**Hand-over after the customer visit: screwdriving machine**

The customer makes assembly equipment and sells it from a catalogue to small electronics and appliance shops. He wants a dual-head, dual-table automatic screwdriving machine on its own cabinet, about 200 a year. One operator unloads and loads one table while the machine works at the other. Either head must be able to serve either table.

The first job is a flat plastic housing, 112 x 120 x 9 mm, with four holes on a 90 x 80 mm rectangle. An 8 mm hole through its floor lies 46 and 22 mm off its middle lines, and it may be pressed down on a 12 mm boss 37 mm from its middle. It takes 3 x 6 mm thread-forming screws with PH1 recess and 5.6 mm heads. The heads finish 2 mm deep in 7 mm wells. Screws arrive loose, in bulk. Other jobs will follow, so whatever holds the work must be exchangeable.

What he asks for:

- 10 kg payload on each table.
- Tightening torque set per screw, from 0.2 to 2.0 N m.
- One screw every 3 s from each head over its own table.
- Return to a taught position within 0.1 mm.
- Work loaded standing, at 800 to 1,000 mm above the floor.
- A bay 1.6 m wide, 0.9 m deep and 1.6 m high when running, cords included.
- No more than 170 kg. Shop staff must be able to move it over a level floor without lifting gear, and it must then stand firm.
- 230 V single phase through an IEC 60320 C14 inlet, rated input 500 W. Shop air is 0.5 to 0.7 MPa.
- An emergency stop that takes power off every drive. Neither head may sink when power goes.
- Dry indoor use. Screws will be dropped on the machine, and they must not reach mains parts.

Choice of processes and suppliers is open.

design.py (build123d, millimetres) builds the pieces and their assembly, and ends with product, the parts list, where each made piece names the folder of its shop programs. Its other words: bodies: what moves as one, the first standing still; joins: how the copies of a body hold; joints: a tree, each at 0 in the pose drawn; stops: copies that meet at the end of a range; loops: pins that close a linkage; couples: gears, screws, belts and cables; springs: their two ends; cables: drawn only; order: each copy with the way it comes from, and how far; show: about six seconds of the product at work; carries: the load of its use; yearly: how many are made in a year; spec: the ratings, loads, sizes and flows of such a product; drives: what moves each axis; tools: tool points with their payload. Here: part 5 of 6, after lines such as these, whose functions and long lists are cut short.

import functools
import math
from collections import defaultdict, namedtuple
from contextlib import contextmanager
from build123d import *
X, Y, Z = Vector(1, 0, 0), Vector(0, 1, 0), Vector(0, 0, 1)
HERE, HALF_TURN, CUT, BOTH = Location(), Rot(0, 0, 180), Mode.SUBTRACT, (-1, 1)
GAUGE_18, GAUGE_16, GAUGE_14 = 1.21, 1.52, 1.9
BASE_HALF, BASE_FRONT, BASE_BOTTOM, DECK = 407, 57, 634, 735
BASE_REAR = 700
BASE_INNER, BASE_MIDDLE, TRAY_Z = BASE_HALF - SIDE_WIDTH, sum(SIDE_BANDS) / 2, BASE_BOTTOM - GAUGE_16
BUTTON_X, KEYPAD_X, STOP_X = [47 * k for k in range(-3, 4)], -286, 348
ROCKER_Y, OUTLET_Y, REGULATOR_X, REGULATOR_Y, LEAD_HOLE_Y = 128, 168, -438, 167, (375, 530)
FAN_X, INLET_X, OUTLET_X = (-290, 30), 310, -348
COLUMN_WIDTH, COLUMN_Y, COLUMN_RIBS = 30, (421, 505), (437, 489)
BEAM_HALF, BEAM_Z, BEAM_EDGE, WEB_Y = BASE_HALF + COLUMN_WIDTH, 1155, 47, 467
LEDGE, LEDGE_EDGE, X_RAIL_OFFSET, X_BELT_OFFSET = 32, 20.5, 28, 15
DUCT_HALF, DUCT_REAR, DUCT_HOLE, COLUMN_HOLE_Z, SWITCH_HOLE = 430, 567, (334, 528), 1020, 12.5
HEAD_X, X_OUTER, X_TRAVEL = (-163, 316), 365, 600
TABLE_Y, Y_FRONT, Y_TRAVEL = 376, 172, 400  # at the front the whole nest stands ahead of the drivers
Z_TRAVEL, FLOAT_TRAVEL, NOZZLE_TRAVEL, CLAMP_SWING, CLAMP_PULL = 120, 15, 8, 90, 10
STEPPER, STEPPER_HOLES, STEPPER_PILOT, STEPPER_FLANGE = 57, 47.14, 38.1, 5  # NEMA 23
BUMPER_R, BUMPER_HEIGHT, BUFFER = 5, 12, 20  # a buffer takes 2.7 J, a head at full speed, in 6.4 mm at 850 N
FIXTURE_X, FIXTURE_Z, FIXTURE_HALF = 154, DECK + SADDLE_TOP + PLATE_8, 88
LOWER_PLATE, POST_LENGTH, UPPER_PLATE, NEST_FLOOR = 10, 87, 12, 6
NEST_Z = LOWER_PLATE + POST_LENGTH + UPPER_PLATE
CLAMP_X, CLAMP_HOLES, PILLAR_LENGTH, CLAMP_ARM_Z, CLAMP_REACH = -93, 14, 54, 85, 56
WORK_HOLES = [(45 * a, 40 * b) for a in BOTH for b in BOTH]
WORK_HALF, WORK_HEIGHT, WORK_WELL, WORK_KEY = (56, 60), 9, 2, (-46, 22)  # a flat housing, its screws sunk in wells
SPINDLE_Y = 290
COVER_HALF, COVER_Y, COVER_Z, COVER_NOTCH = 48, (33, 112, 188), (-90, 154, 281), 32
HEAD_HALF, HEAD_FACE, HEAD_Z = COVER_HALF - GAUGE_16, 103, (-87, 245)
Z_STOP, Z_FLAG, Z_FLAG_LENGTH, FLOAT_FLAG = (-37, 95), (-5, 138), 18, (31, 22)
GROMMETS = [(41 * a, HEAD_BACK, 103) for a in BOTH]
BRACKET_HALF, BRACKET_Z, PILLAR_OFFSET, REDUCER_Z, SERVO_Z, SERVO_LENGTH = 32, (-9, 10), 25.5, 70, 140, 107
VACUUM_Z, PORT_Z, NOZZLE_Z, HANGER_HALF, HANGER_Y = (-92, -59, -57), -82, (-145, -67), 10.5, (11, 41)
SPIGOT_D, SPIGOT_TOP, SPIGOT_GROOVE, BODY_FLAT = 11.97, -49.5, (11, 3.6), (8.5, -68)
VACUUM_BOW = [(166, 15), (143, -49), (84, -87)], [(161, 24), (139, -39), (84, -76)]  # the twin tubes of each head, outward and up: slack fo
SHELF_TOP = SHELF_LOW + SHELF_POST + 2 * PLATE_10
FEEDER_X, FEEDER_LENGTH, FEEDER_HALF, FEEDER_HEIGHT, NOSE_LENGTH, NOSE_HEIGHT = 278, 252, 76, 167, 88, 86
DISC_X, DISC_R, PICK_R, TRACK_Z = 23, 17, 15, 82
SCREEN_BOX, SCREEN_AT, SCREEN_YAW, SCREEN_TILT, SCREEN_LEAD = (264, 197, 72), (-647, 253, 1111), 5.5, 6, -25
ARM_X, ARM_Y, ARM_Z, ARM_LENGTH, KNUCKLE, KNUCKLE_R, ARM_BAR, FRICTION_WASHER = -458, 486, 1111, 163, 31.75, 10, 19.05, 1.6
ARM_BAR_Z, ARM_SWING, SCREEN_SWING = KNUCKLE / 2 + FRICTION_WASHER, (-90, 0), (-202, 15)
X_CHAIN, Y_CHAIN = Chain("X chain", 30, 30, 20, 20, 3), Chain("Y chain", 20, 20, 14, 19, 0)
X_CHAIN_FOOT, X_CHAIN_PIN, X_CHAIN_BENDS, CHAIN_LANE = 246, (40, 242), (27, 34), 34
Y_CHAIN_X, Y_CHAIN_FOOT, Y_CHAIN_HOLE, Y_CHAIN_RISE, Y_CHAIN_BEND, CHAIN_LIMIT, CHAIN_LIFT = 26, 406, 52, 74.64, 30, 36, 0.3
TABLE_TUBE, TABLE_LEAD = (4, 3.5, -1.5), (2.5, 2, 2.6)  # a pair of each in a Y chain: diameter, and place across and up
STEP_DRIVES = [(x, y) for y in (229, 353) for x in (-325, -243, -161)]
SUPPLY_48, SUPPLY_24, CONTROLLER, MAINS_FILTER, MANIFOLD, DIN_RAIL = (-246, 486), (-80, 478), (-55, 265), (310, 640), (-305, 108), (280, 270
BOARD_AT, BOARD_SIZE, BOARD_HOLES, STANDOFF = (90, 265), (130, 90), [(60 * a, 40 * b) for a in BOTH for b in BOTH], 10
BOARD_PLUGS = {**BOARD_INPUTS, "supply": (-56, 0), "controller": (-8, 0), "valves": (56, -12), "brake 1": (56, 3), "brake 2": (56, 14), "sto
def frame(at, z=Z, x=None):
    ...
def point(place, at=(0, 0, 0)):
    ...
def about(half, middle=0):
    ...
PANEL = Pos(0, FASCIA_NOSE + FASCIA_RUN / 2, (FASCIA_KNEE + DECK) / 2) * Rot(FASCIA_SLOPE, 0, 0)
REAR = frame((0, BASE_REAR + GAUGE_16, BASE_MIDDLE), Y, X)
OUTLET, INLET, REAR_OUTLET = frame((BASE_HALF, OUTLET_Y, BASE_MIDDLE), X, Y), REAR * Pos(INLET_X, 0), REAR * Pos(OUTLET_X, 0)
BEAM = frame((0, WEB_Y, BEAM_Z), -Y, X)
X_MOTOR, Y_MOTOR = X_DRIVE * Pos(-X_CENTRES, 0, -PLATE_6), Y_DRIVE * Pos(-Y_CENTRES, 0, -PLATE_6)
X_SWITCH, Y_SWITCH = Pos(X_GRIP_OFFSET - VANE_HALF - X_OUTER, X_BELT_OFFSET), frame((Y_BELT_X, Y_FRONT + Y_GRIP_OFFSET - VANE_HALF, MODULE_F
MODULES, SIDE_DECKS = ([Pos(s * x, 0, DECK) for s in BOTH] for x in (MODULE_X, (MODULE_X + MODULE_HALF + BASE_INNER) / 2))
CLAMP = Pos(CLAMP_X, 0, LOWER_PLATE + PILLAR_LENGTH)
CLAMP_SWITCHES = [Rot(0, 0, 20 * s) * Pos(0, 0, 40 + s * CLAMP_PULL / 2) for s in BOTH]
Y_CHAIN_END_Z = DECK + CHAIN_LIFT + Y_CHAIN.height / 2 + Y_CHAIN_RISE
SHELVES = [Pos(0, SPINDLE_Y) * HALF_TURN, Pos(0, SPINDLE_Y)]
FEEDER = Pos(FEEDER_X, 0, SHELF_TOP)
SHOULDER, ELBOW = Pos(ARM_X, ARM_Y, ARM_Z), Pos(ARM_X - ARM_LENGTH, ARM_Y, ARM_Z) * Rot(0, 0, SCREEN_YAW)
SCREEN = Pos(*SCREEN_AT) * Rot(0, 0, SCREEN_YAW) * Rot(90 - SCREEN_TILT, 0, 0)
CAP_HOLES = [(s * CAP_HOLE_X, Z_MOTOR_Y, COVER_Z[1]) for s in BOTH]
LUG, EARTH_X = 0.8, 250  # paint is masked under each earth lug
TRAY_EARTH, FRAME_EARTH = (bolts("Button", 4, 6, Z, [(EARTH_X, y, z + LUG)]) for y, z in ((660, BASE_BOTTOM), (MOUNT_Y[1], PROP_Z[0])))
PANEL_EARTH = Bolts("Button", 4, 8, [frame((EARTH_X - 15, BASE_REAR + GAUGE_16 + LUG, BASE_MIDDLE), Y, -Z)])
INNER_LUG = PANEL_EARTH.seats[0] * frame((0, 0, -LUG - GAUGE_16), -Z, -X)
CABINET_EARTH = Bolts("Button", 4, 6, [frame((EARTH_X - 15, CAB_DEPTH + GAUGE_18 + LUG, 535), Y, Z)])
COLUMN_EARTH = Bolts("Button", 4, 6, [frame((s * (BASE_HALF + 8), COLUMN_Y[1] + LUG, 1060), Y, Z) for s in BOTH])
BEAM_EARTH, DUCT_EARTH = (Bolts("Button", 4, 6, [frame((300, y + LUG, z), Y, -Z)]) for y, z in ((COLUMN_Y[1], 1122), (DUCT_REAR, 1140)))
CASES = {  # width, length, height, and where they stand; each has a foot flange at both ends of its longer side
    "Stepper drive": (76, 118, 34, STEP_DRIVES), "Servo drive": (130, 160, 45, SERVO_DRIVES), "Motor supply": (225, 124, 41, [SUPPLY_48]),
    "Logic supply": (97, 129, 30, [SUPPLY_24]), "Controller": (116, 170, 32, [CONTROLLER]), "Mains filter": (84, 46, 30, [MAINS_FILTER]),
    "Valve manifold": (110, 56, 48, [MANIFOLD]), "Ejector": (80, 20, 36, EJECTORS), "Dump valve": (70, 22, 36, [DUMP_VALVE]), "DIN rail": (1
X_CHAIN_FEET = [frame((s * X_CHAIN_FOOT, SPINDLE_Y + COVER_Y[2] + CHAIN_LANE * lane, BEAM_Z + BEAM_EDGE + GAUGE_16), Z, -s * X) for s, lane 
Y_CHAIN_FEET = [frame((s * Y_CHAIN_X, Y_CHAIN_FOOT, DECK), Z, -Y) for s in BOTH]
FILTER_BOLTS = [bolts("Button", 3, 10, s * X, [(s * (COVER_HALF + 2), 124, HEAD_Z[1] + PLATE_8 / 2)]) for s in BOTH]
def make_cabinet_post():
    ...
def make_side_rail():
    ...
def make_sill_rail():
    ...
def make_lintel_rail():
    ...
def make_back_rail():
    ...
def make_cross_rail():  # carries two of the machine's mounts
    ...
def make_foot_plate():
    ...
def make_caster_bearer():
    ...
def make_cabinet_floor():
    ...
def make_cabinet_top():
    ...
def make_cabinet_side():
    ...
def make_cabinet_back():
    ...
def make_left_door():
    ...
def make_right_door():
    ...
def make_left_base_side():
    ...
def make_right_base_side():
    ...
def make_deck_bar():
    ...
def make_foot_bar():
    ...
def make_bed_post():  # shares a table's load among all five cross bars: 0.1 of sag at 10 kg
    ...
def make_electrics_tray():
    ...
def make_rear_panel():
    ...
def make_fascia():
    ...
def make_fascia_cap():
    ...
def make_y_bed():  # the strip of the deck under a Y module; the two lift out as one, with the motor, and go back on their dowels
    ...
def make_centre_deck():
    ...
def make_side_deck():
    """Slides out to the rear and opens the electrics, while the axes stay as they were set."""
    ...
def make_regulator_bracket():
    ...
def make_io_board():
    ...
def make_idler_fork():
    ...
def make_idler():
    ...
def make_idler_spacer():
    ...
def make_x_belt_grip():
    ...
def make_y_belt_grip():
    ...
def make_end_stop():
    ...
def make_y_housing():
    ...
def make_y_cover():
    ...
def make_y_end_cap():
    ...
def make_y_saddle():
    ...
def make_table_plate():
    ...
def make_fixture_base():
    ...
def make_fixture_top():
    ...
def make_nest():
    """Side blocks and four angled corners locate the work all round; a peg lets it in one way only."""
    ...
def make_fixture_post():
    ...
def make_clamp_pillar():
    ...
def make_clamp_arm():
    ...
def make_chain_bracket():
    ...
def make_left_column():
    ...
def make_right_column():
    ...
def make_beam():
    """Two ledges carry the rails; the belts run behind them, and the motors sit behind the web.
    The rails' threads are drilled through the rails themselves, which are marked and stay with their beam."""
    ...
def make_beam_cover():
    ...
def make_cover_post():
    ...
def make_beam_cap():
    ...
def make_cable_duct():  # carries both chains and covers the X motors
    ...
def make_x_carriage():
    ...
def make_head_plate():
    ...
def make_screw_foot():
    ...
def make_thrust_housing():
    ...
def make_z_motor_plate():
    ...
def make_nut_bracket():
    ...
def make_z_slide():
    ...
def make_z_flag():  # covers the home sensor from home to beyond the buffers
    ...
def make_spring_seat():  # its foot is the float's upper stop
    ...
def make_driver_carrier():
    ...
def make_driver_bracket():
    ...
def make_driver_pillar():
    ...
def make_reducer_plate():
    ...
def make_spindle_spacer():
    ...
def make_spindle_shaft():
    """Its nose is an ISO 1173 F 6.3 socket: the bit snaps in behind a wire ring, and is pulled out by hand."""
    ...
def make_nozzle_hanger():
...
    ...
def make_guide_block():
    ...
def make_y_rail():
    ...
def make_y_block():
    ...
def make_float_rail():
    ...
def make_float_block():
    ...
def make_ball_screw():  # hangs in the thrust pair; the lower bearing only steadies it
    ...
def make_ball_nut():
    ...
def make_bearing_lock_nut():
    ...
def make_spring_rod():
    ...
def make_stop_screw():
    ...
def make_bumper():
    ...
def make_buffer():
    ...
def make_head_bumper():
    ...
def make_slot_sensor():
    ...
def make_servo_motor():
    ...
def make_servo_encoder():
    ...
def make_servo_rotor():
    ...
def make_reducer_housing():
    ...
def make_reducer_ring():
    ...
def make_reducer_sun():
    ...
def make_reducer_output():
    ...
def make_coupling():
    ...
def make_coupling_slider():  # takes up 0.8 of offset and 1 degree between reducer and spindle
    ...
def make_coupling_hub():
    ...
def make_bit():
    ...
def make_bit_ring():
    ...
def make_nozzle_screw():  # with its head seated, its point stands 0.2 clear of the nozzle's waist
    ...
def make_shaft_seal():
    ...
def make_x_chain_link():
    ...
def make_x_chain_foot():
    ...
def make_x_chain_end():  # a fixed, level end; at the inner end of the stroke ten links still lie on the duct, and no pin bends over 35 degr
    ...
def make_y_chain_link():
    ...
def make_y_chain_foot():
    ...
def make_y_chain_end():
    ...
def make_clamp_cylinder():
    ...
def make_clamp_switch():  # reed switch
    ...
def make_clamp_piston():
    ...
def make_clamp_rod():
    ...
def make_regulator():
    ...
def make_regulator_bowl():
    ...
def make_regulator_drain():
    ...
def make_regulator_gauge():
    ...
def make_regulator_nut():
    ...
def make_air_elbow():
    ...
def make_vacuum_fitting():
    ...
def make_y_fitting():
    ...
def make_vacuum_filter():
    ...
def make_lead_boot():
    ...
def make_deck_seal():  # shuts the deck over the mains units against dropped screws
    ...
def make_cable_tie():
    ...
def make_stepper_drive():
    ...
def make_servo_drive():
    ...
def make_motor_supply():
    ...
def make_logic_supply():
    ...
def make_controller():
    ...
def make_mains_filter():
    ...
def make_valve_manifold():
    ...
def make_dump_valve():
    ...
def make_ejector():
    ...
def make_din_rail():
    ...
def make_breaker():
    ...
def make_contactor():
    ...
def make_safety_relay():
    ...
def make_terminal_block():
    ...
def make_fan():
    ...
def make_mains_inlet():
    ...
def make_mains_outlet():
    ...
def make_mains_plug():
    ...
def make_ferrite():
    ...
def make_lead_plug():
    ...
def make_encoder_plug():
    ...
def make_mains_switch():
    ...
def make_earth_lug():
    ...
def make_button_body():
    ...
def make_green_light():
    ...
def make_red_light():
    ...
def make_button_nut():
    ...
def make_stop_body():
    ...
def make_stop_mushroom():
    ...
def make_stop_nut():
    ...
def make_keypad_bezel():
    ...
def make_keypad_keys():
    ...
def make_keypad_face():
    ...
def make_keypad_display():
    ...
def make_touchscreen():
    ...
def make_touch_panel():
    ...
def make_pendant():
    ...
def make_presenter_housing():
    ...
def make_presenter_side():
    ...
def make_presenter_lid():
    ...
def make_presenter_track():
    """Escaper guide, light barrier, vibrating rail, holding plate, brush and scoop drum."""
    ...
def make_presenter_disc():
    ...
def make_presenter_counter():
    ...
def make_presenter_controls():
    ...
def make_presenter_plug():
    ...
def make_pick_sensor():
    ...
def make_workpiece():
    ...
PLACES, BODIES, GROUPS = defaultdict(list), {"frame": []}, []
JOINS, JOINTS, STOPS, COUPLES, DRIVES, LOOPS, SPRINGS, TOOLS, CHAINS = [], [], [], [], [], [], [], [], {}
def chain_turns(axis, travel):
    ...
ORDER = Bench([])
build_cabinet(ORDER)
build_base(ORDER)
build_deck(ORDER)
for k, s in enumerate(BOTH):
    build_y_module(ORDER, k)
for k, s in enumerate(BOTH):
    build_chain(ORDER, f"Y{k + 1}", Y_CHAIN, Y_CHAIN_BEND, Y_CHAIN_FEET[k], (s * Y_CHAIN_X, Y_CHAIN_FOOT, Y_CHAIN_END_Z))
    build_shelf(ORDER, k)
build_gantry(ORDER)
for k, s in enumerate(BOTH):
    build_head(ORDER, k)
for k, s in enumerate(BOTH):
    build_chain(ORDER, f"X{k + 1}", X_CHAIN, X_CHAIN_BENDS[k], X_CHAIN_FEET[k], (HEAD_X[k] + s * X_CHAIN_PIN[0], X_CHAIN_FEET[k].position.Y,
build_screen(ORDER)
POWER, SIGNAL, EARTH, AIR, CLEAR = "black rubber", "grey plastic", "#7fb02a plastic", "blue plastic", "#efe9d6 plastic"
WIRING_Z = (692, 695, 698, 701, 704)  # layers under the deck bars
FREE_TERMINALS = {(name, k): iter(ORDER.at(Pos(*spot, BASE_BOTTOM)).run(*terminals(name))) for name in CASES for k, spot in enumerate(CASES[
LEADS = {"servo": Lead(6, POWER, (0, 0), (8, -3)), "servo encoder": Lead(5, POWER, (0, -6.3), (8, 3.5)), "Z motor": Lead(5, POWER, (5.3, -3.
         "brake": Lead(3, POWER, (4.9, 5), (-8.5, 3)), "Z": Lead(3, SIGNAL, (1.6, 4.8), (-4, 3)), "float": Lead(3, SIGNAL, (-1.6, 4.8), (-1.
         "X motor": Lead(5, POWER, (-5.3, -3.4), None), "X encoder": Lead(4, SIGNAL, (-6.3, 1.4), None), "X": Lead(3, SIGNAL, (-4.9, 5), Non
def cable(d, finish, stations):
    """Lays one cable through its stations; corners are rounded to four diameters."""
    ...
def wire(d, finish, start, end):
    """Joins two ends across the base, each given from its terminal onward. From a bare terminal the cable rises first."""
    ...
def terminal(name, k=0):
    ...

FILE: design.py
def board_plug(name):
    return ORDER.at(Pos(*BOARD_AT, TRAY_Z + STANDOFF)).run((*BOARD_PLUGS[name], 1.6))


def switchgear(x, y, z=44):
    return ORDER.at(Pos(*DIN_RAIL, BASE_BOTTOM)).run((x, y, z))


def side_hole(s, y, dy=0, dz=0):
    return ORDER.run((s * (BASE_HALF + 38), y + dy, BASE_MIDDLE + dz), (s * (BASE_INNER - 12), y + dy, BASE_MIDDLE + dz), (s * (BASE_INNER - 45), y + dy, WIRING_Z[1] + dz))


def up_the_column(s, lead):
    """One lead's place in the bundle, from inside the base to the top of the duct."""
    x, y, (hole_x, hole_y) = BASE_HALF + COLUMN_WIDTH / 2, sum(COLUMN_Y) / 2, DUCT_HOLE
    under_motor = BEAM_Z - s * X_BELT_OFFSET - STEPPER / 2 - 22
    path = [Vector(s * a, b, c) for a, b, c in ((300, y, WIRING_Z[1]), (355, y, BASE_MIDDLE), (x + 1, y, BASE_MIDDLE), (x, y - 3, COLUMN_HOLE_Z), (x, hole_y + 10, COLUMN_HOLE_Z),
                                                (x, hole_y, under_motor), (hole_x, hole_y, under_motor), (hole_x, hole_y, BEAM_Z + BEAM_EDGE + 22))]
    offset, points = Vector(0, *lead.in_column), []
    for before, at, after in zip([2 * path[0] - path[1], *path], path, [*path[1:], 2 * path[-1] - path[-2]]):
        come, go = (at - before).normalized(), (after - at).normalized()
        offset -= come * offset.dot(come + go) / come.dot(come + go)
        points.append(at + offset)
    return ORDER.run(*points)


def through_chain(axis, y, z):
    chain, _, foot, _, links = CHAINS[axis]
    return ORDER.at(foot).sweep((-31, y, z + 1), (-20, y, z + 1)) + [stop for link in links for stop in link.sweep((chain.pitch / 2, y, z))]


def wire_base():
    inlet, socket_end = ORDER.at(INLET), BASE_HALF - 18
    cable(5, POWER, inlet.run((-4, 0, -18), (-4, 0, -61)) + ORDER.run((INLET_X - 4, MAINS_FILTER[1] + 0.5, BASE_BOTTOM + CASES["Mains filter"][2])))
    lug = ORDER.at(TRAY_EARTH.seats[0])
    cable(3, EARTH, inlet.run((-9, -5, -18), (-9, -5, -31)) + lug.run((11, 1.5, 52), (11, 1.5, 0)))
    wire(3, EARTH, lug.run((11, -1.5, 0)), switchgear(-33, 27, 36))
    rocker = [ORDER.run((socket_end, ROCKER_Y + dy, BASE_MIDDLE), (x, ROCKER_Y + dy, BASE_MIDDLE), (x, 190, WIRING_Z[3])) for dy, x in ((4, 364), (-4, 342))]
    wire(5, POWER, rocker[0], terminal("Mains filter"))
    wire(5, POWER, rocker[1], switchgear(62, -30))
    cable(5, POWER, switchgear(52, 40, 25) + ORDER.at(Pos(*DIN_RAIL, BASE_BOTTOM)).run((52, 66, 25), (-40, 66, 25), (-40, 36, 25)))
    wire(5, POWER, switchgear(-36, -27, 36), switchgear(22, -31))
    wire(5, POWER, switchgear(-47, -27, 36), ORDER.run((socket_end, OUTLET_Y, BASE_MIDDLE), (330, OUTLET_Y, BASE_MIDDLE)))
    wire(5, POWER, switchgear(-48, 27, 36), ORDER.at(REAR_OUTLET).run((0, 0, -18), (0, 0, -110)) + ORDER.run((OUTLET_X + 70, 590, WIRING_Z[3])))
    wire(5, POWER, switchgear(-62, 27, 36), terminal("Logic supply"))
    for x, fed in ((3, terminal("Motor supply")), (12, terminal("Servo drive", 0)), (21, terminal("Servo drive", 1))):
        wire(5, POWER, switchgear(x, 31), fed)
    for fed in (terminal("Controller"), board_plug("supply"), switchgear(-15, 34)):
        wire(4, POWER, fed, terminal("Logic supply"))
    cable(3, SIGNAL, switchgear(-9, -45, 18) + ORDER.at(Pos(*DIN_RAIL, BASE_BOTTOM)).run((-9, -60, 18), (25, -60, 18), (25, -41, 18)))
    for x in FAN_X:
        wire(3, POWER, ORDER.at(REAR * Pos(x, 0)).run((26, -18, -15 - GAUGE_16), (26, -18, -40)), terminal("Logic supply"))
    for k in range(len(STEP_DRIVES)):
        wire(4, POWER, terminal("Stepper drive", k), terminal("Motor supply"))
        wire(3, SIGNAL, terminal("Controller"), terminal("Stepper drive", k))
    wire(5, SIGNAL, board_plug("controller"), terminal("Controller"))
    panel = ORDER.at(PANEL)
    for n, x in enumerate(BUTTON_X, 1):
        wire(3, SIGNAL, panel.run((x, 0, -28), (x, 0, -36)) + ORDER.run((0.8 * x, 130, WIRING_Z[1])), board_plug(f"button {n}"))
    wire(4, SIGNAL, panel.run((KEYPAD_X + 40, 0, -12), (KEYPAD_X + 40, 0, -34)), terminal("Controller"))
    wire(4, SIGNAL, panel.run((STOP_X, 0, -38), (STOP_X, 0, -50)) + ORDER.run((STOP_X - 20, 100, WIRING_Z[0] - 10), (DIN_RAIL[0] - 18, 150, WIRING_Z[2])), switchgear(-18, -35))
    wire(4, SIGNAL, board_plug("valves"), terminal("Valve manifold"))
    hose = ORDER.at(Pos(REGULATOR_X, REGULATOR_Y, DECK - 20)).run((0, 30, 0), (0, 130, 0)) + side_hole(-1, LEAD_HOLE_Y[0], -3.3)[:1]
    wire(6, AIR, hose + ORDER.run((MANIFOLD[0] - 38, LEAD_HOLE_Y[0] - 3.3, BASE_MIDDLE), (MANIFOLD[0] - 38, 200, WIRING_Z[-1])), terminal("Dump valve"))
    wire(6, AIR, terminal("Dump valve"), terminal("Valve manifold"))


def wire_table(k):
    s, axis, module = BOTH[k], f"Y{k + 1}", ORDER.at(MODULES[k])
    motor = module.at(Y_MOTOR)
    wire(5, POWER, motor.run((STEPPER / 2 + 8, -3, -63), (70, -3, -63), (110, -3, -28)), terminal("Stepper drive", 3 * k))
    wire(4, SIGNAL, motor.run((29, 4, -82), (52, 4, -82), (52, 4, -35)), terminal("Stepper drive", 3 * k))
    wire(3, SIGNAL, module.at(Y_SWITCH).run((SWITCH_HOLE - 0.4, 0, 1.5), (SWITCH_HOLE - 0.4, 0, -36)), board_plug(axis))
    table = ORDER.at(Pos(0, TABLE_Y), axis)

    def to_table(line, side, finish, source, end):
        d, y, z = line[0], side * line[1], line[2]
        rise = ORDER.at(Y_CHAIN_FEET[k]).run((-Y_CHAIN_HOLE - z, y, WIRING_Z[2] - DECK), (-Y_CHAIN_HOLE - z, y, Y_CHAIN.height / 2 + 1 + z))
        wire(d, finish, source, (rise + through_chain(axis, y, z) + table.run((s * Y_CHAIN_X + y, 80, Y_CHAIN_END_Z - z)) + end)[::-1])

    for e, switch, state in zip(BOTH, CLAMP_SWITCHES, ("shut", "open")):
        port_x, port_z = s * (FIXTURE_X + CLAMP_X) - 5 * e, FIXTURE_Z + CLAMP.position.Z + 9
        to_table(TABLE_TUBE, e, AIR, terminal("Valve manifold"), table.run((port_x, 80, port_z), (port_x, 30.5, port_z)))
        x, y, z = point(Pos(s * (FIXTURE_X + CLAMP_X), 0, FIXTURE_Z + CLAMP.position.Z) * switch, (0, 20.5, -6))
        to_table(TABLE_LEAD, e, POWER, board_plug(f"clamp {k + 1} {state}"), table.run((x, 78, port_z + 6), (x, y + 26, port_z + 6), (x, y + 8, z), (x, y, z)))

def wire_head(k):
    s, n, axis = BOTH[k], k + 1, f"X{k + 1}"
    head, slide, driver = (ORDER.at(Pos(HEAD_X[k], SPINDLE_Y, BEAM_Z), body) for body in (axis, f"Z{n}", f"float {n}"))
    beam, lane = ORDER.at(BEAM * (HALF_TURN if k else HERE)), X_CHAIN_FEET[k].position.Y - SPINDLE_Y

    def out(*points):
        return [(s * x, y, z) for x, y, z in points]

    def to_beam(name, source, end):
        wire(*LEADS[name][:2], source, (up_the_column(s, LEADS[name])[:5] + end)[::-1])

    def to_head(name, source, end):
        y, z = LEADS[name].in_chain
        turn = head.run((s * (X_CHAIN_PIN[0] + 32 - 0.8 * y), lane - y, X_CHAIN_PIN[1] - z))  # forward from here, out of both chains' lanes
        wire(*LEADS[name][:2], source, (up_the_column(s, LEADS[name]) + through_chain(axis, s * y, z) + turn + end)[::-1])

    def tag(bench, name, at, way):
        bench.put(name, frame(at, way), s * X)
        return bench.at(frame(at, way))

    to_beam("X motor", terminal("Stepper drive", 3 * k + 2), beam.at(X_MOTOR).run((-24, s * 72, -66), (-4, s * (STEPPER / 2 + 8), -63)))
    to_beam("X encoder", terminal("Stepper drive", 3 * k + 2), beam.at(X_MOTOR).run((-24, s * 66, -76), (-3, s * 29, -82)))
    to_beam("X", board_plug(axis), beam.at(X_SWITCH).run((-52, s * 48, -60), (SWITCH_HOLE - 0.4, s * 48, -60), (SWITCH_HOLE - 0.4, 0, -60), (SWITCH_HOLE - 0.4, 0, 1.5)))
    wire(3, SIGNAL, terminal("Controller"), terminal("Servo drive", k))
    ties = [driver.at(frame(*out(at, way), Vector(*out(way)[0]).cross(X))) for at, way in (((44, 12, 85), (-0.1, -0.2, 1)), ((40, 3, 150), (0, -0.1, 1)))]
    for tie in ties:
        tie.put("Cable tie", way="tied")
    for name, kind, e, socket in (("servo", "Lead plug", 1, SERVO_Z + 48), ("servo encoder", "Encoder plug", -1, SERVO_Z + 82)):
        plug = tag(driver, kind, (s * 73, 36 + 9 * e, 48), (s, 0.6, 0))  # it rides on the servo's own tail; the loop from the chain takes the stroke
        loop = head.run(*out((62 + 4 * e, 90, 260 + 2 * e))) + head.sweep(*out((76, 70 + 5 * e, 170))) + plug.run((0, 0, 40)) + plug.sweep((0, 0, 11), (0, 0, 0.5))
        rise = [stop for tie in ties for stop in tie.sweep((3 * e - 0.25, 0, -2), (3 * e - 0.25, 0, 2))]
        rise += driver.sweep(*out(*([(46, -1, socket - 34), (44, -2, socket - 12)] if e < 0 else []), (37.5 - 1.5 * e, 2 * e, socket)))
        to_head(name, terminal("Servo drive", k), loop)
        cable(*LEADS[name][:2], plug.sweep((0, 0, -0.5), (0, 0, -11)) + plug.run((0, 0, -32)) + rise)
    x, y, z = CAP_HOLES[1]
    to_head("Z motor", terminal("Stepper drive", 3 * k + 1), head.run(*out((76, 174, 244), (56, 180, z - 30), (x - 1, y - 2, z - 30), (STEPPER / 2 + 5, y - 2, HEAD_Z[1] - 50))))
    to_head("brake", board_plug(f"brake {n}"), head.run(*out((79, 182, 239), (52, 184, z - 22), (x + 3, y + 3, z - 22), (x + 3, y + 3, z + 20), (26, y + 2, z + 20))))
    for name, e, (x, y, z), inside in zip(("Z", "float"), BOTH, GROMMETS, (
            head.run((-41, 101, 103), (-43.5, 88, 103), (-42, 94, Z_FLAG[1]), (Z_FLAG[0] - 6.5, 98, Z_FLAG[1])),
            head.run((41.5, 90, 103)) + head.sweep((43.7, 87, 150), (43.7, 70, 174), (43.7, 53, 150)) + slide.sweep((43.7, 55, 75), (43, 68, 38), (FLOAT_FLAG[0] + 7.5, 74, FLOAT_FLAG[1])))):
        down = out((72 - 2 * e, 184, 241 + 2 * e), (62, 181 + 2 * e, z + 2 * e))
        to_head(name, board_plug(f"Z{n}" if name == "Z" else f"float {n}"), head.run(*down, (x, y + 44, z), (x, y + 8, z)) + inside)
    wire(4, AIR, terminal("Valve manifold"), terminal("Ejector", k))
    wire(3, SIGNAL, terminal("Ejector", k), board_plug(f"vacuum {n}"))
    _, y, z = point(FILTER_BOLTS[k].seats[0])
    x, z = COVER_HALF + 10.5, z - 14
    to_head("vacuum", terminal("Ejector", k), head.run(*out((x, 165, z), (x, y + 22, z))))
    fork = tag(head, "Y fitting", *(((-152, -3, 89), (0.3, 0, 1)), ((133, -3, 118), (-0.4, 0, 1)))[k])
    cable(4, CLEAR, head.sweep(*out((x, y - 22, z), (x, y - 30, z), (86, 50, 212))) + fork.sweep((0, 0, 30), (0, 0, 12)))
    for e in BOTH:  # the Y fitting hangs free on the tubes: the whole bow from the filter straightens as the driver goes down, and clears the presenter's hopper
        bow = head.sweep(*out(*[(x + 1.5 * e * s, 1.5 * e - 1, z) for x, z in VACUUM_BOW[k]])) + driver.sweep(*out((36, 2.1 * e, PORT_Z - 1), (BODY_FLAT[0] + 14, 2.1 * e, PORT_Z)))
        cable(4, CLEAR, fork.sweep((3 * e, 0, -12), (3 * e, 0, -30)) + bow)


def wire_outside():
    left, right = (ORDER.at(shelf * FEEDER) for shelf in SHELVES)
    tail = (FEEDER_LENGTH + 18, 0, 26)
    cable(4, POWER, left.sweep((-8, 9, NOSE_HEIGHT - 2), (10, 8, 106), (72, -15, 168), (178, -25, 190), (252, -14, 174), (280, -14, 90), (274, -14, 34), (FEEDER_LENGTH, -14, 22)))
    cord = ORDER.at(REAR_OUTLET).run((0, 0, 56), (0, 0, 84)) + ORDER.run((-BEAM_HALF - 30, BASE_REAR + 84, BASE_MIDDLE)) + ORDER.sweep((-BEAM_HALF - 50, 560, 720))
    cable(6, POWER, cord + left.run((FEEDER_LENGTH + 44, -100, 20), (FEEDER_LENGTH + 44, 0, 26), tail))
    for n, (s, feeder) in enumerate(zip(BOTH, (left, right)), 1):
        ready = feeder.run((FEEDER_LENGTH, s * 40, 26), (FEEDER_LENGTH + 15, s * 40, 26), (FEEDER_LENGTH + 12, s * 92, 20), (185, s * 88, -50))
        wire(3, POWER, board_plug(f"presenter {n}"), ready + side_hole(s, LEAD_HOLE_Y[0], 2.5, -3.2))
    ferrite = frame((484, 215, 612), (0.1, -0.5, 1))
    ORDER.put("Ferrite", ferrite, "threaded")  # it comes moulded on the cord
    cord = ORDER.at(OUTLET).run((0, 0, 56), (0, 0, 84)) + ORDER.at(ferrite).sweep((0, 0, 34), (0, 0, 18), (0, 0, -18), (0, 0, -34))
    cord += ORDER.sweep((468, 280, 452), (424, 290, 262), (430, 290, 195), (462, 290, 182), (505, 295, 290), (494, 335, 470), (458, 390, 720), (500, 392, 812))
    cable(6, POWER, cord + right.run((FEEDER_LENGTH + 44, 90, 20), (FEEDER_LENGTH + 44, 0, 26), tail))
    box, arm = ORDER.at(SCREEN, "screen"), ORDER.at(SHOULDER * Pos(0, 0, ARM_BAR_Z + ARM_BAR + 3), "screen arm")
    lead = box.run((0, -63.5, SCREEN_LEAD), (0, -126, SCREEN_LEAD), (0, -120, -80)) + arm.sweep((-ARM_LENGTH + 30, -70, -30), (-ARM_LENGTH + 34, -20, 1), (-100, 1, 0.5), (-45, 4, 0.5), (-12, 18, 0))
    lead += ORDER.sweep((ARM_X + 5, ARM_Y + 23, ARM_Z - 5), (ARM_X + 7, ARM_Y + 22, 980), (-BASE_HALF - 38, LEAD_HOLE_Y[1], 760))
    wire(5, POWER, terminal("Controller"), lead + side_hole(-1, LEAD_HOLE_Y[1]))
    wire(5, POWER, terminal("Controller"), ORDER.run((BEAM_HALF + 16, 470, 955), (BEAM_HALF + 16, 470, 900), (BASE_HALF + 38, LEAD_HOLE_Y[1], 790)) + side_hole(1, LEAD_HOLE_Y[1]))


def wire_protection():
    wire(3, EARTH, ORDER.at(FRAME_EARTH.seats[0]).run((11, 0, 0)), switchgear(-41, 27, 36))
    wire(3, EARTH, ORDER.at(INNER_LUG).run((11, 0, LUG), (11, 0, 40)), switchgear(-55, 27, 36))
    cable(3, EARTH, ORDER.at(PANEL_EARTH.seats[0]).sweep((11, 0, 1.4), (40, 0, 4)) + ORDER.at(CABINET_EARTH.seats[0]).sweep((40, 0, 4), (11, 0, 1.4)))
    wire(3, POWER, board_plug("stop loop"), switchgear(-9, -35))
    wire(3, SIGNAL, terminal("Controller"), switchgear(-22, 34))
    for x, unit in ((-8, terminal("Servo drive", 1)), (-15, terminal("Servo drive", 0)), (-22, terminal("Motor supply"))):
        wire(3, SIGNAL, switchgear(x, 41), unit)
    wire(3, POWER, switchgear(-23, -41), terminal("Dump valve"))
    beam, duct = (ORDER.at(b.seats[0]) for b in (BEAM_EARTH, DUCT_EARTH))
    for s, seat in zip(BOTH, COLUMN_EARTH.seats):
        lug = ORDER.at(seat)
        wire(3, EARTH, switchgear(-60 + 4 * s, -27, 36), (up_the_column(s, LEADS["earth"])[:5] + lug.run((11, 0, 33), (11, 0, 0)))[::-1])
    cable(3, EARTH, lug.run((12, 3, 1.4), (38, 3, 3)) + beam.run((24, -1.5, 3), (11, -1.5, 1.4)))
    cable(3, EARTH, beam.run((11, 1.5, 1.4), (28, 1.5, 3)) + duct.run((46, 1.5, 3), (11, 1.5, 1.4)))
    # From the contactor's output to the terminals of the presenters' outlets, so that a stop takes their power too
    cable(5, POWER, switchgear(12, 41, 15) + ORDER.at(Pos(*DIN_RAIL, BASE_BOTTOM)).run((12, 66, 15), (-50, 66, 15), (-50, 36, 15)))


wire_base()
for k, s in enumerate(BOTH):
    wire_table(k)
    wire_head(k)
wire_outside()
wire_protection()

# ---------------------------------------------------------------- One working cycle

SHOW, POSE = [], defaultdict(float)


def move(seconds, **targets):
    """One move of the cycle. Where X or Y runs, the chains roll with it, link by link."""
    targets = {name.replace("_", " "): value for name, value in targets.items()}
    start = {name: POSE[name] for name in targets}
    count = max([math.ceil(abs(targets[axis] - start[axis]) / 25) for axis in targets if axis in CHAINS], default=1)
    for k in range(1, count + 1):
        now = {name: start[name] + (targets[name] - start[name]) * k / count for name in targets}
        for axis in [name for name in targets if name in CHAINS]:
            turns = [b - a for a, b in zip(chain_turns(axis, 0), chain_turns(axis, now[axis]))]
            now.update({f"{axis} link {n}": round(turn, 3) for n, turn in enumerate(turns, 1) if n != len(turns) - 1})
        SHOW.append({"move": now, "seconds": round(seconds / count, 3), "steady": count > 1})
    POSE.update(targets)


def both(heads, **values):
    """The same targets for each of the heads or tables."""
    return {f"{name}{n}": value for n in heads for name, value in values.items()}


def fetch_and_drive(heads, **over_holes):
    """The heads pick a screw each, carry it to its hole and press it there; the float feeds it in as it turns."""
    start, turn = LANDED + SCREW_LENGTH - WORK_WELL, 360 / SCREW_PITCH
    move(0.3, **both(heads, Z=PICKED))
    move(0.3, **both(heads, Z=0))
    move(0.1 + max(abs(to - POSE[axis]) for axis, to in over_holes.items()) / 750, **over_holes, **both(heads, presenter_=POSE["presenter 1"] + 90))
    move(0.3, **both(heads, Z=start))
    move(0.05, **both(heads, Z=start - PRESSED, float_=PRESSED))
    for fed, back in ((SCREW_LENGTH - WORK_WELL, 0), (WORK_WELL, WORK_WELL)):  # once the nozzle stands on the work, the bit runs out of it
        move(0.1 * fed, **both(heads, float_=POSE["float 1"] - fed, nozzle_=back, spindle_=POSE["spindle 1"] + turn * fed))
    move(0.05, **both(heads, Z=LANDED, float_=0, nozzle_=0))
    move(0.3, **both(heads, Z=0))


PICK_X, WORK_X, WORK_Y = FEEDER_X + DISC_X - PICK_R, FIXTURE_X + WORK_HOLES[-1][0], about(WORK_HOLES[-1][1], SPINDLE_Y - TABLE_Y)
CLAMPED = CLAMP.position.Z + CLAMP_ARM_Z - BUFFER - NEST_Z - NEST_FLOOR - WORK_HEIGHT  # the pad meets the work after half of the clamp's pull
LANDED = FIXTURE_Z + NEST_Z + NEST_FLOOR + WORK_HEIGHT - BEAM_Z - NOZZLE_Z[0]  # the nozzle meets the work 16 short of the stroke's end, and the nest's floor 7 short
PICKED = SHELF_TOP + TRACK_Z + 3 - BEAM_Z - NOZZLE_Z[0]
SCREW_LENGTH, SCREW_PITCH, PRESSED, PAIR = 6, 1.34, 9, (1, 2)  # a 3 x 6 thread-forming screw for plastics
move(0.25, **both(PAIR, clamp_swing_=CLAMP_SWING, presenter_=90))
move(0.1, **both(PAIR, clamp_pull_=CLAMPED))
move(0.35, X1=-PICK_X - HEAD_X[0], X2=PICK_X - HEAD_X[1], **both(PAIR, Y=WORK_Y[0]))
fetch_and_drive(PAIR, X1=-WORK_X - HEAD_X[0], X2=WORK_X - HEAD_X[1])
# The left table comes out to be unloaded, while its head crosses over and drives a screw on the right one
move(0.35, X1=-PICK_X - HEAD_X[0], X2=X_OUTER - HEAD_X[1], Y1=Y_FRONT - TABLE_Y, Y2=WORK_Y[1])
move(0.1, clamp_pull_1=0)
move(0.25, clamp_swing_1=0)
fetch_and_drive(PAIR[:1], X1=WORK_X - HEAD_X[0])

if __name__ == "__main__":
    assembly = Compound(children=[
        *[place * make_foot_plate() for place in PLACES["Foot plate"]],  # Foot plate
        *[place * make_weld_nut() for place in PLACES["Weld nut"]],  # Weld nut
        *[place * make_cabinet_post() for place in PLACES["Cabinet post"]],  # Cabinet post
        *[place * make_side_rail() for place in PLACES["Side rail"]],  # Side rail
        *[place * make_sill_rail() for place in PLACES["Sill rail"]],  # Sill rail
        *[place * make_back_rail() for place in PLACES["Back rail"]],  # Back rail
        *[place * make_cabinet_floor() for place in PLACES["Cabinet floor"]],  # Cabinet floor
        *[place * make_lintel_rail() for place in PLACES["Lintel rail"]],  # Lintel rail
        *[place * make_cross_rail() for place in PLACES["Cross rail"]],  # Cross rail
        *[place * make_cabinet_top() for place in PLACES["Cabinet top"]],  # Cabinet top
        *[place * make_cabinet_side() for place in PLACES["Cabinet side"]],  # Cabinet side
        *[place * make_caster_bearer() for place in PLACES["Caster bearer"]],  # Caster bearer
        *[place * make_foot_pad() for place in PLACES["Foot pad"]],  # Foot pad
        *[place * make_foot_stem() for place in PLACES["Foot stem"]],  # Foot stem
        *[place * make_foot_lock_nut() for place in PLACES["Foot lock nut"]],  # Foot lock nut
        *[place * make_caster_plate() for place in PLACES["Caster plate"]],  # Caster plate
        *[place * make_caster_fork() for place in PLACES["Caster fork"]],  # Caster fork
        *[place * make_caster_wheel() for place in PLACES["Caster wheel"]],  # Caster wheel
        *[place * make_door_catch() for place in PLACES["Door catch"]],  # Door catch
        *[place * make_pivot_bush() for place in PLACES["Pivot bush"]],  # Pivot bush
        *[place * make_left_door() for place in PLACES["Left door"]],  # Left door
        *[place * make_clinch_nut_m5() for place in PLACES["Clinch nut M5"]],  # Clinch nut M5
        *[place * make_right_door() for place in PLACES["Right door"]],  # Right door
        *[place * make_flush_handle() for place in PLACES["Flush handle"]],  # Flush handle
        *[place * make_nut_m3() for place in PLACES["Nut M3"]],  # Nut M3
        *[place * make_left_base_side() for place in PLACES["Left base side"]],  # Left base side
        *[place * make_foot_bar() for place in PLACES["Foot bar"]],  # Foot bar
        *[place * make_right_base_side() for place in PLACES["Right base side"]],  # Right base side
        *[place * make_bed_post() for place in PLACES["Bed post"]],  # Bed post
        *[place * make_earth_lug() for place in PLACES["Earth lug"]],  # Earth lug
        *[place * make_electrics_tray() for place in PLACES["Electrics tray"]],  # Electrics tray
        *[place * make_clinch_nut_m4() for place in PLACES["Clinch nut M4"]],  # Clinch nut M4
        *[place * make_clinch_nut_m3() for place in PLACES["Clinch nut M3"]],  # Clinch nut M3
        *[place * make_standoff() for place in PLACES["Standoff"]],  # Standoff
        *[place * make_stepper_drive() for place in PLACES["Stepper drive"]],  # Stepper drive
        *[place * make_servo_drive() for place in PLACES["Servo drive"]],  # Servo drive
        *[place * make_motor_supply() for place in PLACES["Motor supply"]],  # Motor supply
        *[place * make_logic_supply() for place in PLACES["Logic supply"]],  # Logic supply
        *[place * make_controller() for place in PLACES["Controller"]],  # Controller
        *[place * make_mains_filter() for place in PLACES["Mains filter"]],  # Mains filter
        *[place * make_valve_manifold() for place in PLACES["Valve manifold"]],  # Valve manifold
        *[place * make_ejector() for place in PLACES["Ejector"]],  # Ejector
        *[place * make_dump_valve() for place in PLACES["Dump valve"]],  # Dump valve
        *[place * make_din_rail() for place in PLACES["DIN rail"]],  # DIN rail
        *[place * make_breaker() for place in PLACES["Breaker"]],  # Breaker
        *[place * make_contactor() for place in PLACES["Contactor"]],  # Contactor
        *[place * make_safety_relay() for place in PLACES["Safety relay"]],  # Safety relay
        *[place * make_terminal_block() for place in PLACES["Terminal block"]],  # Terminal block
        *[place * make_io_board() for place in PLACES["IO board"]],  # IO board
        *[place * make_rubber_mount() for place in PLACES["Rubber mount"]],  # Rubber mount
        *[place * make_deck_bar() for place in PLACES["Deck bar"]],  # Deck bar
        *[place * make_cabinet_back() for place in PLACES["Cabinet back"]],  # Cabinet back
        *[place * make_fascia() for place in PLACES["Fascia"]],  # Fascia
        *[place * make_button_body() for place in PLACES["Button body"]],  # Button body
        *[place * make_green_light() for place in PLACES["Green light"]],  # Green light
        *[place * make_button_nut() for place in PLACES["Button nut"]],  # Button nut
        *[place * make_red_light() for place in PLACES["Red light"]],  # Red light
        *[place * make_stop_body() for place in PLACES["Stop body"]],  # Stop body
        *[place * make_stop_mushroom() for place in PLACES["Stop mushroom"]],  # Stop mushroom
        *[place * make_stop_nut() for place in PLACES["Stop nut"]],  # Stop nut
        *[place * make_keypad_bezel() for place in PLACES["Keypad bezel"]],  # Keypad bezel
        *[place * make_keypad_keys() for place in PLACES["Keypad keys"]],  # Keypad keys
        *[place * make_keypad_face() for place in PLACES["Keypad face"]],  # Keypad face
        *[place * make_keypad_display() for place in PLACES["Keypad display"]],  # Keypad display
        *[place * make_fascia_cap() for place in PLACES["Fascia cap"]],  # Fascia cap
        *[place * make_rear_panel() for place in PLACES["Rear panel"]],  # Rear panel
        *[place * make_nut_m4() for place in PLACES["Nut M4"]],  # Nut M4
        *[place * make_fan() for place in PLACES["Fan"]],  # Fan
        *[place * make_mains_outlet() for place in PLACES["Mains outlet"]],  # Mains outlet
        *[place * make_mains_inlet() for place in PLACES["Mains inlet"]],  # Mains inlet
        *[place * make_mains_plug() for place in PLACES["Mains plug"]],  # Mains plug
        *[place * make_mains_switch() for place in PLACES["Mains switch"]],  # Mains switch
        *[place * make_regulator_bracket() for place in PLACES["Regulator bracket"]],  # Regulator bracket
        *[place * make_regulator() for place in PLACES["Regulator"]],  # Regulator
        *[place * make_regulator_bowl() for place in PLACES["Regulator bowl"]],  # Regulator bowl
        *[place * make_regulator_drain() for place in PLACES["Regulator drain"]],  # Regulator drain
        *[place * make_regulator_gauge() for place in PLACES["Regulator gauge"]],  # Regulator gauge
        *[place * make_regulator_nut() for place in PLACES["Regulator nut"]],  # Regulator nut
        *[place * make_air_elbow() for place in PLACES["Air elbow"]],  # Air elbow
        *[place * make_centre_deck() for place in PLACES["Centre deck"]],  # Centre deck
        *[place * make_y_chain_foot() for place in PLACES["Y chain foot"]],  # Y chain foot
        *[place * make_deck_seal() for place in PLACES["Deck seal"]],  # Deck seal
        *[place * make_side_deck() for place in PLACES["Side deck"]],  # Side deck
        *[place * make_y_bed() for place in PLACES["Y bed"]],  # Y bed
        *[place * make_axis_motor() for place in PLACES["Axis motor"]],  # Axis motor
        *[place * make_axis_rotor() for place in PLACES["Axis rotor"]],  # Axis rotor
        *[place * make_axis_encoder() for place in PLACES["Axis encoder"]],  # Axis encoder
        *[place * make_drive_pulley() for place in PLACES["Drive pulley"]],  # Drive pulley
        *[place * make_y_housing() for place in PLACES["Y housing"]],  # Y housing
        *[place * make_idler_fork() for place in PLACES["Idler fork"]],  # Idler fork
        *[place * make_idler() for place in PLACES["Idler"]],  # Idler
        *[place * make_idler_bearing_inner() for place in PLACES["Idler bearing inner"]],  # Idler bearing inner
        *[place * make_idler_bearing_outer() for place in PLACES["Idler bearing outer"]],  # Idler bearing outer
        *[place * make_idler_spacer() for place in PLACES["Idler spacer"]],  # Idler spacer
        *[place * make_y_belt() for place in PLACES["Y belt"]],  # Y belt
        *[place * make_slot_sensor() for place in PLACES["Slot sensor"]],  # Slot sensor
        *[place * make_y_rail() for place in PLACES["Y rail"]],  # Y rail
        *[place * make_y_block() for place in PLACES["Y block"]],  # Y block
        *[place * make_y_saddle() for place in PLACES["Y saddle"]],  # Y saddle
        *[place * make_y_belt_grip() for place in PLACES["Y belt grip"]],  # Y belt grip
        *[place * make_end_stop() for place in PLACES["End stop"]],  # End stop
        *[place * make_buffer() for place in PLACES["Buffer"]],  # Buffer
        *[place * make_y_end_cap() for place in PLACES["Y end cap"]],  # Y end cap
        *[place * make_y_cover() for place in PLACES["Y cover"]],  # Y cover
        *[place * make_table_plate() for place in PLACES["Table plate"]],  # Table plate
        *[place * make_fixture_base() for place in PLACES["Fixture base"]],  # Fixture base
        *[place * make_fixture_post() for place in PLACES["Fixture post"]],  # Fixture post
        *[place * make_clamp_pillar() for place in PLACES["Clamp pillar"]],  # Clamp pillar
        *[place * make_chain_bracket() for place in PLACES["Chain bracket"]],  # Chain bracket
        *[place * make_y_chain_end() for place in PLACES["Y chain end"]],  # Y chain end
        *[place * make_clamp_cylinder() for place in PLACES["Clamp cylinder"]],  # Clamp cylinder
        *[place * make_clamp_piston() for place in PLACES["Clamp piston"]],  # Clamp piston
        *[place * make_clamp_rod() for place in PLACES["Clamp rod"]],  # Clamp rod
        *[place * make_clamp_switch() for place in PLACES["Clamp switch"]],  # Clamp switch
        *[place * make_washer() for place in PLACES["Washer"]],  # Washer
        *[place * make_fixture_top() for place in PLACES["Fixture top"]],  # Fixture top
        *[place * make_nest() for place in PLACES["Nest"]],  # Nest
        *[place * make_workpiece() for place in PLACES["Workpiece"]],  # Workpiece
        *[place * make_clamp_arm() for place in PLACES["Clamp arm"]],  # Clamp arm
        *[place * make_y_chain_link() for place in PLACES["Y chain link"]],  # Y chain link
        *[place * make_shelf_riser() for place in PLACES["Shelf riser"]],  # Shelf riser
        *[place * make_lower_shelf() for place in PLACES["Lower shelf"]],  # Lower shelf
        *[place * make_shelf_post() for place in PLACES["Shelf post"]],  # Shelf post
        *[place * make_upper_shelf() for place in PLACES["Upper shelf"]],  # Upper shelf
        *[place * make_shelf_stop() for place in PLACES["Shelf stop"]],  # Shelf stop
        *[place * make_presenter_housing() for place in PLACES["Presenter housing"]],  # Presenter housing
        *[place * make_presenter_disc() for place in PLACES["Presenter disc"]],  # Presenter disc
        *[place * make_presenter_side() for place in PLACES["Presenter side"]],  # Presenter side
        *[place * make_presenter_lid() for place in PLACES["Presenter lid"]],  # Presenter lid
        *[place * make_presenter_track() for place in PLACES["Presenter track"]],  # Presenter track
        *[place * make_presenter_counter() for place in PLACES["Presenter counter"]],  # Presenter counter
        *[place * make_presenter_controls() for place in PLACES["Presenter controls"]],  # Presenter controls
        *[place * make_presenter_plug() for place in PLACES["Presenter plug"]],  # Presenter plug
        *[place * make_pick_sensor() for place in PLACES["Pick sensor"]],  # Pick sensor
        *[place * make_left_column() for place in PLACES["Left column"]],  # Left column
        *[place * make_right_column() for place in PLACES["Right column"]],  # Right column
        *[place * make_beam() for place in PLACES["Beam"]],  # Beam
        *[place * make_x_belt() for place in PLACES["X belt"]],  # X belt
        *[place * make_x_rail() for place in PLACES["X rail"]],  # X rail
        *[place * make_guide_block() for place in PLACES["Guide block"]],  # Guide block
        *[place * make_x_carriage() for place in PLACES["X carriage"]],  # X carriage
        *[place * make_x_belt_grip() for place in PLACES["X belt grip"]],  # X belt grip
        *[place * make_head_bumper() for place in PLACES["Head bumper"]],  # Head bumper
        *[place * make_cover_post() for place in PLACES["Cover post"]],  # Cover post
        *[place * make_beam_cover() for place in PLACES["Beam cover"]],  # Beam cover
        *[place * make_beam_cap() for place in PLACES["Beam cap"]],  # Beam cap
        *[place * make_arm_knuckle() for place in PLACES["Arm knuckle"]],  # Arm knuckle
        *[place * make_cable_duct() for place in PLACES["Cable duct"]],  # Cable duct
        *[place * make_x_chain_foot() for place in PLACES["X chain foot"]],  # X chain foot
        *[place * make_pendant() for place in PLACES["Pendant"]],  # Pendant
        *[place * make_head_plate() for place in PLACES["Head plate"]],  # Head plate
        *[place * make_lead_boot() for place in PLACES["Lead boot"]],  # Lead boot
        *[place * make_screw_foot() for place in PLACES["Screw foot"]],  # Screw foot
        *[place * make_stop_screw() for place in PLACES["Stop screw"]],  # Stop screw
        *[place * make_z_rail() for place in PLACES["Z rail"]],  # Z rail
        *[place * make_ball_nut() for place in PLACES["Ball nut"]],  # Ball nut
        *[place * make_ball_screw() for place in PLACES["Ball screw"]],  # Ball screw
        *[place * make_nut_bracket() for place in PLACES["Nut bracket"]],  # Nut bracket
        *[place * make_bumper() for place in PLACES["Bumper"]],  # Bumper
        *[place * make_bearing_inner() for place in PLACES["Bearing inner"]],  # Bearing inner
        *[place * make_bearing_outer() for place in PLACES["Bearing outer"]],  # Bearing outer
        *[place * make_z_motor_plate() for place in PLACES["Z motor plate"]],  # Z motor plate
        *[place * make_thrust_housing() for place in PLACES["Thrust housing"]],  # Thrust housing
        *[place * make_thrust_bearing_inner() for place in PLACES["Thrust bearing inner"]],  # Thrust bearing inner
        *[place * make_thrust_bearing_outer() for place in PLACES["Thrust bearing outer"]],  # Thrust bearing outer
        *[place * make_z_motor() for place in PLACES["Z motor"]],  # Z motor
        *[place * make_z_rotor() for place in PLACES["Z rotor"]],  # Z rotor
        *[place * make_z_brake() for place in PLACES["Z brake"]],  # Z brake
        *[place * make_bearing_lock_nut() for place in PLACES["Bearing lock nut"]],  # Bearing lock nut
        *[place * make_z_pulley() for place in PLACES["Z pulley"]],  # Z pulley
        *[place * make_z_belt() for place in PLACES["Z belt"]],  # Z belt
        *[place * make_z_slide() for place in PLACES["Z slide"]],  # Z slide
        *[place * make_z_flag() for place in PLACES["Z flag"]],  # Z flag
        *[place * make_float_rail() for place in PLACES["Float rail"]],  # Float rail
        *[place * make_driver_bracket() for place in PLACES["Driver bracket"]],  # Driver bracket
        *[place * make_spindle_shaft() for place in PLACES["Spindle shaft"]],  # Spindle shaft

        *[place * make_bit_ring() for place in PLACES["Bit ring"]],  # Bit ring
        *[place * make_spindle_spacer() for place in PLACES["Spindle spacer"]],  # Spindle spacer
        *[place * make_coupling_hub() for place in PLACES["Coupling hub"]],  # Coupling hub
        *[place * make_coupling_slider() for place in PLACES["Coupling slider"]],  # Coupling slider
        *[place * make_coupling() for place in PLACES["Coupling"]],  # Coupling
        *[place * make_driver_carrier() for place in PLACES["Driver carrier"]],  # Driver carrier
        *[place * make_float_block() for place in PLACES["Float block"]],  # Float block
        *[place * make_spring_seat() for place in PLACES["Spring seat"]],  # Spring seat
        *[place * make_float_spring() for place in PLACES["Float spring"]],  # Float spring
        *[place * make_spring_rod() for place in PLACES["Spring rod"]],  # Spring rod
        *[place * make_reducer_plate() for place in PLACES["Reducer plate"]],  # Reducer plate
        *[place * make_driver_pillar() for place in PLACES["Driver pillar"]],  # Driver pillar
        *[place * make_reducer_housing() for place in PLACES["Reducer housing"]],  # Reducer housing
        *[place * make_reducer_ring() for place in PLACES["Reducer ring"]],  # Reducer ring
        *[place * make_reducer_sun() for place in PLACES["Reducer sun"]],  # Reducer sun
        *[place * make_reducer_output() for place in PLACES["Reducer output"]],  # Reducer output
        *[place * make_servo_motor() for place in PLACES["Servo motor"]],  # Servo motor
        *[place * make_servo_rotor() for place in PLACES["Servo rotor"]],  # Servo rotor
        *[place * make_servo_encoder() for place in PLACES["Servo encoder"]],  # Servo encoder
        *[place * make_nozzle_hanger() for place in PLACES["Nozzle hanger"]],  # Nozzle hanger
        *[place * make_nozzle_arm() for place in PLACES["Nozzle arm"]],  # Nozzle arm
        *[place * make_bit() for place in PLACES["Bit"]],  # Bit
        *[place * make_vacuum_body() for place in PLACES["Vacuum body"]],  # Vacuum body
        *[place * make_shaft_seal() for place in PLACES["Shaft seal"]],  # Shaft seal
        *[place * make_nozzle_spring() for place in PLACES["Nozzle spring"]],  # Nozzle spring
        *[place * make_nozzle() for place in PLACES["Nozzle"]],  # Nozzle
        *[place * make_nozzle_screw() for place in PLACES["Nozzle screw"]],  # Nozzle screw
        *[place * make_vacuum_fitting() for place in PLACES["Vacuum fitting"]],  # Vacuum fitting
        *[place * make_head_cap() for place in PLACES["Head cap"]],  # Head cap
        *[place * make_left_head_cover() for place in PLACES["Left head cover"]],  # Left head cover
        *[place * make_right_head_cover() for place in PLACES["Right head cover"]],  # Right head cover
        *[place * make_vacuum_filter() for place in PLACES["Vacuum filter"]],  # Vacuum filter
        *[place * make_chain_spacer() for place in PLACES["Chain spacer"]],  # Chain spacer
        *[place * make_x_chain_end() for place in PLACES["X chain end"]],  # X chain end
        *[place * make_x_chain_link() for place in PLACES["X chain link"]],  # X chain link
        *[place * make_friction_washer() for place in PLACES["Friction washer"]],  # Friction washer
        *[place * make_arm_bar() for place in PLACES["Arm bar"]],  # Arm bar
        *[place * make_hinge_cap() for place in PLACES["Hinge cap"]],  # Hinge cap
        *[place * make_hinge_nut() for place in PLACES["Hinge nut"]],  # Hinge nut
        *[place * make_screen_box() for place in PLACES["Screen box"]],  # Screen box
        *[place * make_touchscreen() for place in PLACES["Touchscreen"]],  # Touchscreen
        *[place * make_touch_panel() for place in PLACES["Touch panel"]],  # Touch panel
        *[place * make_screen_lid() for place in PLACES["Screen lid"]],  # Screen lid
        *[place * make_screen_spreader() for place in PLACES["Screen spreader"]],  # Screen spreader
        *[place * make_screen_neck() for place in PLACES["Screen neck"]],  # Screen neck
        *[place * make_cable_tie() for place in PLACES["Cable tie"]],  # Cable tie
        *[place * make_lead_plug() for place in PLACES["Lead plug"]],  # Lead plug
        *[place * make_encoder_plug() for place in PLACES["Encoder plug"]],  # Encoder plug
        *[place * make_y_fitting() for place in PLACES["Y fitting"]],  # Y fitting
        *[place * make_ferrite() for place in PLACES["Ferrite"]],  # Ferrite
        *[place * make_cable_bush(5.5, 9) for place in PLACES["Cable bush 5.5x9"]],  # Cable bush 5.5x9
        *[place * make_cable_bush(5.5, 38) for place in PLACES["Cable bush 5.5x38"]],  # Cable bush 5.5x38
        *[place * make_cable_bush(15, 3) for place in PLACES["Cable bush 15x3"]],  # Cable bush 15x3
        *[place * make_cable_bush(16, 3) for place in PLACES["Cable bush 16x3"]],  # Cable bush 16x3
        *[place * make_cable_bush(22, 23) for place in PLACES["Cable bush 22x23"]],  # Cable bush 22x23
        *[place * make_cable_bush(25, 33) for place in PLACES["Cable bush 25x33"]],  # Cable bush 25x33
        *[place * make_cable_bush(40, 3) for place in PLACES["Cable bush 40x3"]],  # Cable bush 40x3
        *[place * make_dowel(3, 10) for place in PLACES["Dowel 3x10"]],  # Dowel 3x10
        *[place * make_dowel(3, 16) for place in PLACES["Dowel 3x16"]],  # Dowel 3x16
        *[place * make_dowel(3, 18) for place in PLACES["Dowel 3x18"]],  # Dowel 3x18
        *[place * make_dowel(3, 24) for place in PLACES["Dowel 3x24"]],  # Dowel 3x24
        *[place * make_dowel(5, 12) for place in PLACES["Dowel 5x12"]],  # Dowel 5x12
        *[place * make_dowel(5, 16) for place in PLACES["Dowel 5x16"]],  # Dowel 5x16
        *[place * make_dowel(5, 24) for place in PLACES["Dowel 5x24"]],  # Dowel 5x24
        *[place * make_dowel(6, 16) for place in PLACES["Dowel 6x16"]],  # Dowel 6x16
        *[place * make_dowel(6, 20) for place in PLACES["Dowel 6x20"]],  # Dowel 6x20
        *[place * make_screw("Button", 3, 5) for place in PLACES["Button screw M3x5"]],  # Button screw M3x5
        *[place * make_screw("Button", 3, 6) for place in PLACES["Button screw M3x6"]],  # Button screw M3x6
        *[place * make_screw("Button", 3, 8) for place in PLACES["Button screw M3x8"]],  # Button screw M3x8
        *[place * make_screw("Button", 3, 10) for place in PLACES["Button screw M3x10"]],  # Button screw M3x10
        *[place * make_screw("Button", 4, 6) for place in PLACES["Button screw M4x6"]],  # Button screw M4x6
        *[place * make_screw("Button", 4, 8) for place in PLACES["Button screw M4x8"]],  # Button screw M4x8
        *[place * make_screw("Button", 4, 10) for place in PLACES["Button screw M4x10"]],  # Button screw M4x10
        *[place * make_screw("Button", 4, 12) for place in PLACES["Button screw M4x12"]],  # Button screw M4x12
        *[place * make_screw("Button", 4, 16) for place in PLACES["Button screw M4x16"]],  # Button screw M4x16
        *[place * make_screw("Button", 4, 40) for place in PLACES["Button screw M4x40"]],  # Button screw M4x40
        *[place * make_screw("Button", 5, 12) for place in PLACES["Button screw M5x12"]],  # Button screw M5x12
        *[place * make_screw("Button", 5, 16) for place in PLACES["Button screw M5x16"]],  # Button screw M5x16
        *[place * make_screw("Button", 6, 10) for place in PLACES["Button screw M6x10"]],  # Button screw M6x10
        *[place * make_screw("Cap", 3, 6) for place in PLACES["Cap screw M3x6"]],  # Cap screw M3x6
        *[place * make_screw("Cap", 3, 8) for place in PLACES["Cap screw M3x8"]],  # Cap screw M3x8
        *[place * make_screw("Cap", 3, 10) for place in PLACES["Cap screw M3x10"]],  # Cap screw M3x10
        *[place * make_screw("Cap", 3, 12) for place in PLACES["Cap screw M3x12"]],  # Cap screw M3x12
        *[place * make_screw("Cap", 3, 16) for place in PLACES["Cap screw M3x16"]],  # Cap screw M3x16
        *[place * make_screw("Cap", 3, 30) for place in PLACES["Cap screw M3x30"]],  # Cap screw M3x30
        *[place * make_screw("Cap", 3, 45) for place in PLACES["Cap screw M3x45"]],  # Cap screw M3x45
        *[place * make_screw("Cap", 4, 10) for place in PLACES["Cap screw M4x10"]],  # Cap screw M4x10
        *[place * make_screw("Cap", 4, 12) for place in PLACES["Cap screw M4x12"]],  # Cap screw M4x12
        *[place * make_screw("Cap", 4, 16) for place in PLACES["Cap screw M4x16"]],  # Cap screw M4x16
        *[place * make_screw("Cap", 4, 20) for place in PLACES["Cap screw M4x20"]],  # Cap screw M4x20
        *[place * make_screw("Cap", 4, 25) for place in PLACES["Cap screw M4x25"]],  # Cap screw M4x25
        *[place * make_screw("Cap", 4, 50) for place in PLACES["Cap screw M4x50"]],  # Cap screw M4x50
        *[place * make_screw("Cap", 5, 12) for place in PLACES["Cap screw M5x12"]],  # Cap screw M5x12
        *[place * make_screw("Cap", 5, 16) for place in PLACES["Cap screw M5x16"]],  # Cap screw M5x16
        *[place * make_screw("Cap", 5, 20) for place in PLACES["Cap screw M5x20"]],  # Cap screw M5x20
        *[place * make_screw("Cap", 6, 12) for place in PLACES["Cap screw M6x12"]],  # Cap screw M6x12
        *[place * make_screw("Cap", 6, 16) for place in PLACES["Cap screw M6x16"]],  # Cap screw M6x16
        *[place * make_screw("Cap", 6, 20) for place in PLACES["Cap screw M6x20"]],  # Cap screw M6x20
        *[place * make_screw("Cap", 6, 35) for place in PLACES["Cap screw M6x35"]],  # Cap screw M6x35
        *[place * make_screw("Cap", 8, 12) for place in PLACES["Cap screw M8x12"]],  # Cap screw M8x12
        *[place * make_screw("Cap", 8, 90) for place in PLACES["Cap screw M8x90"]],  # Cap screw M8x90
        *[place * make_screw("Flat", 3, 10) for place in PLACES["Flat screw M3x10"]],  # Flat screw M3x10
        *[place * make_screw("Flat", 3, 12) for place in PLACES["Flat screw M3x12"]],  # Flat screw M3x12
        *[place * make_screw("Flat", 4, 12) for place in PLACES["Flat screw M4x12"]],  # Flat screw M4x12
        *[place * make_screw("Flat", 4, 16) for place in PLACES["Flat screw M4x16"]],  # Flat screw M4x16
        *[place * make_screw("Set", 4, 4) for place in PLACES["Set screw M4x4"]],  # Set screw M4x4
        *[place * make_screw("Set", 4, 5) for place in PLACES["Set screw M4x5"]],  # Set screw M4x5
        *[place * make_screw("Set", 4, 6) for place in PLACES["Set screw M4x6"]],  # Set screw M4x6
        *[place * make_screw("Set", 4, 12) for place in PLACES["Set screw M4x12"]],  # Set screw M4x12
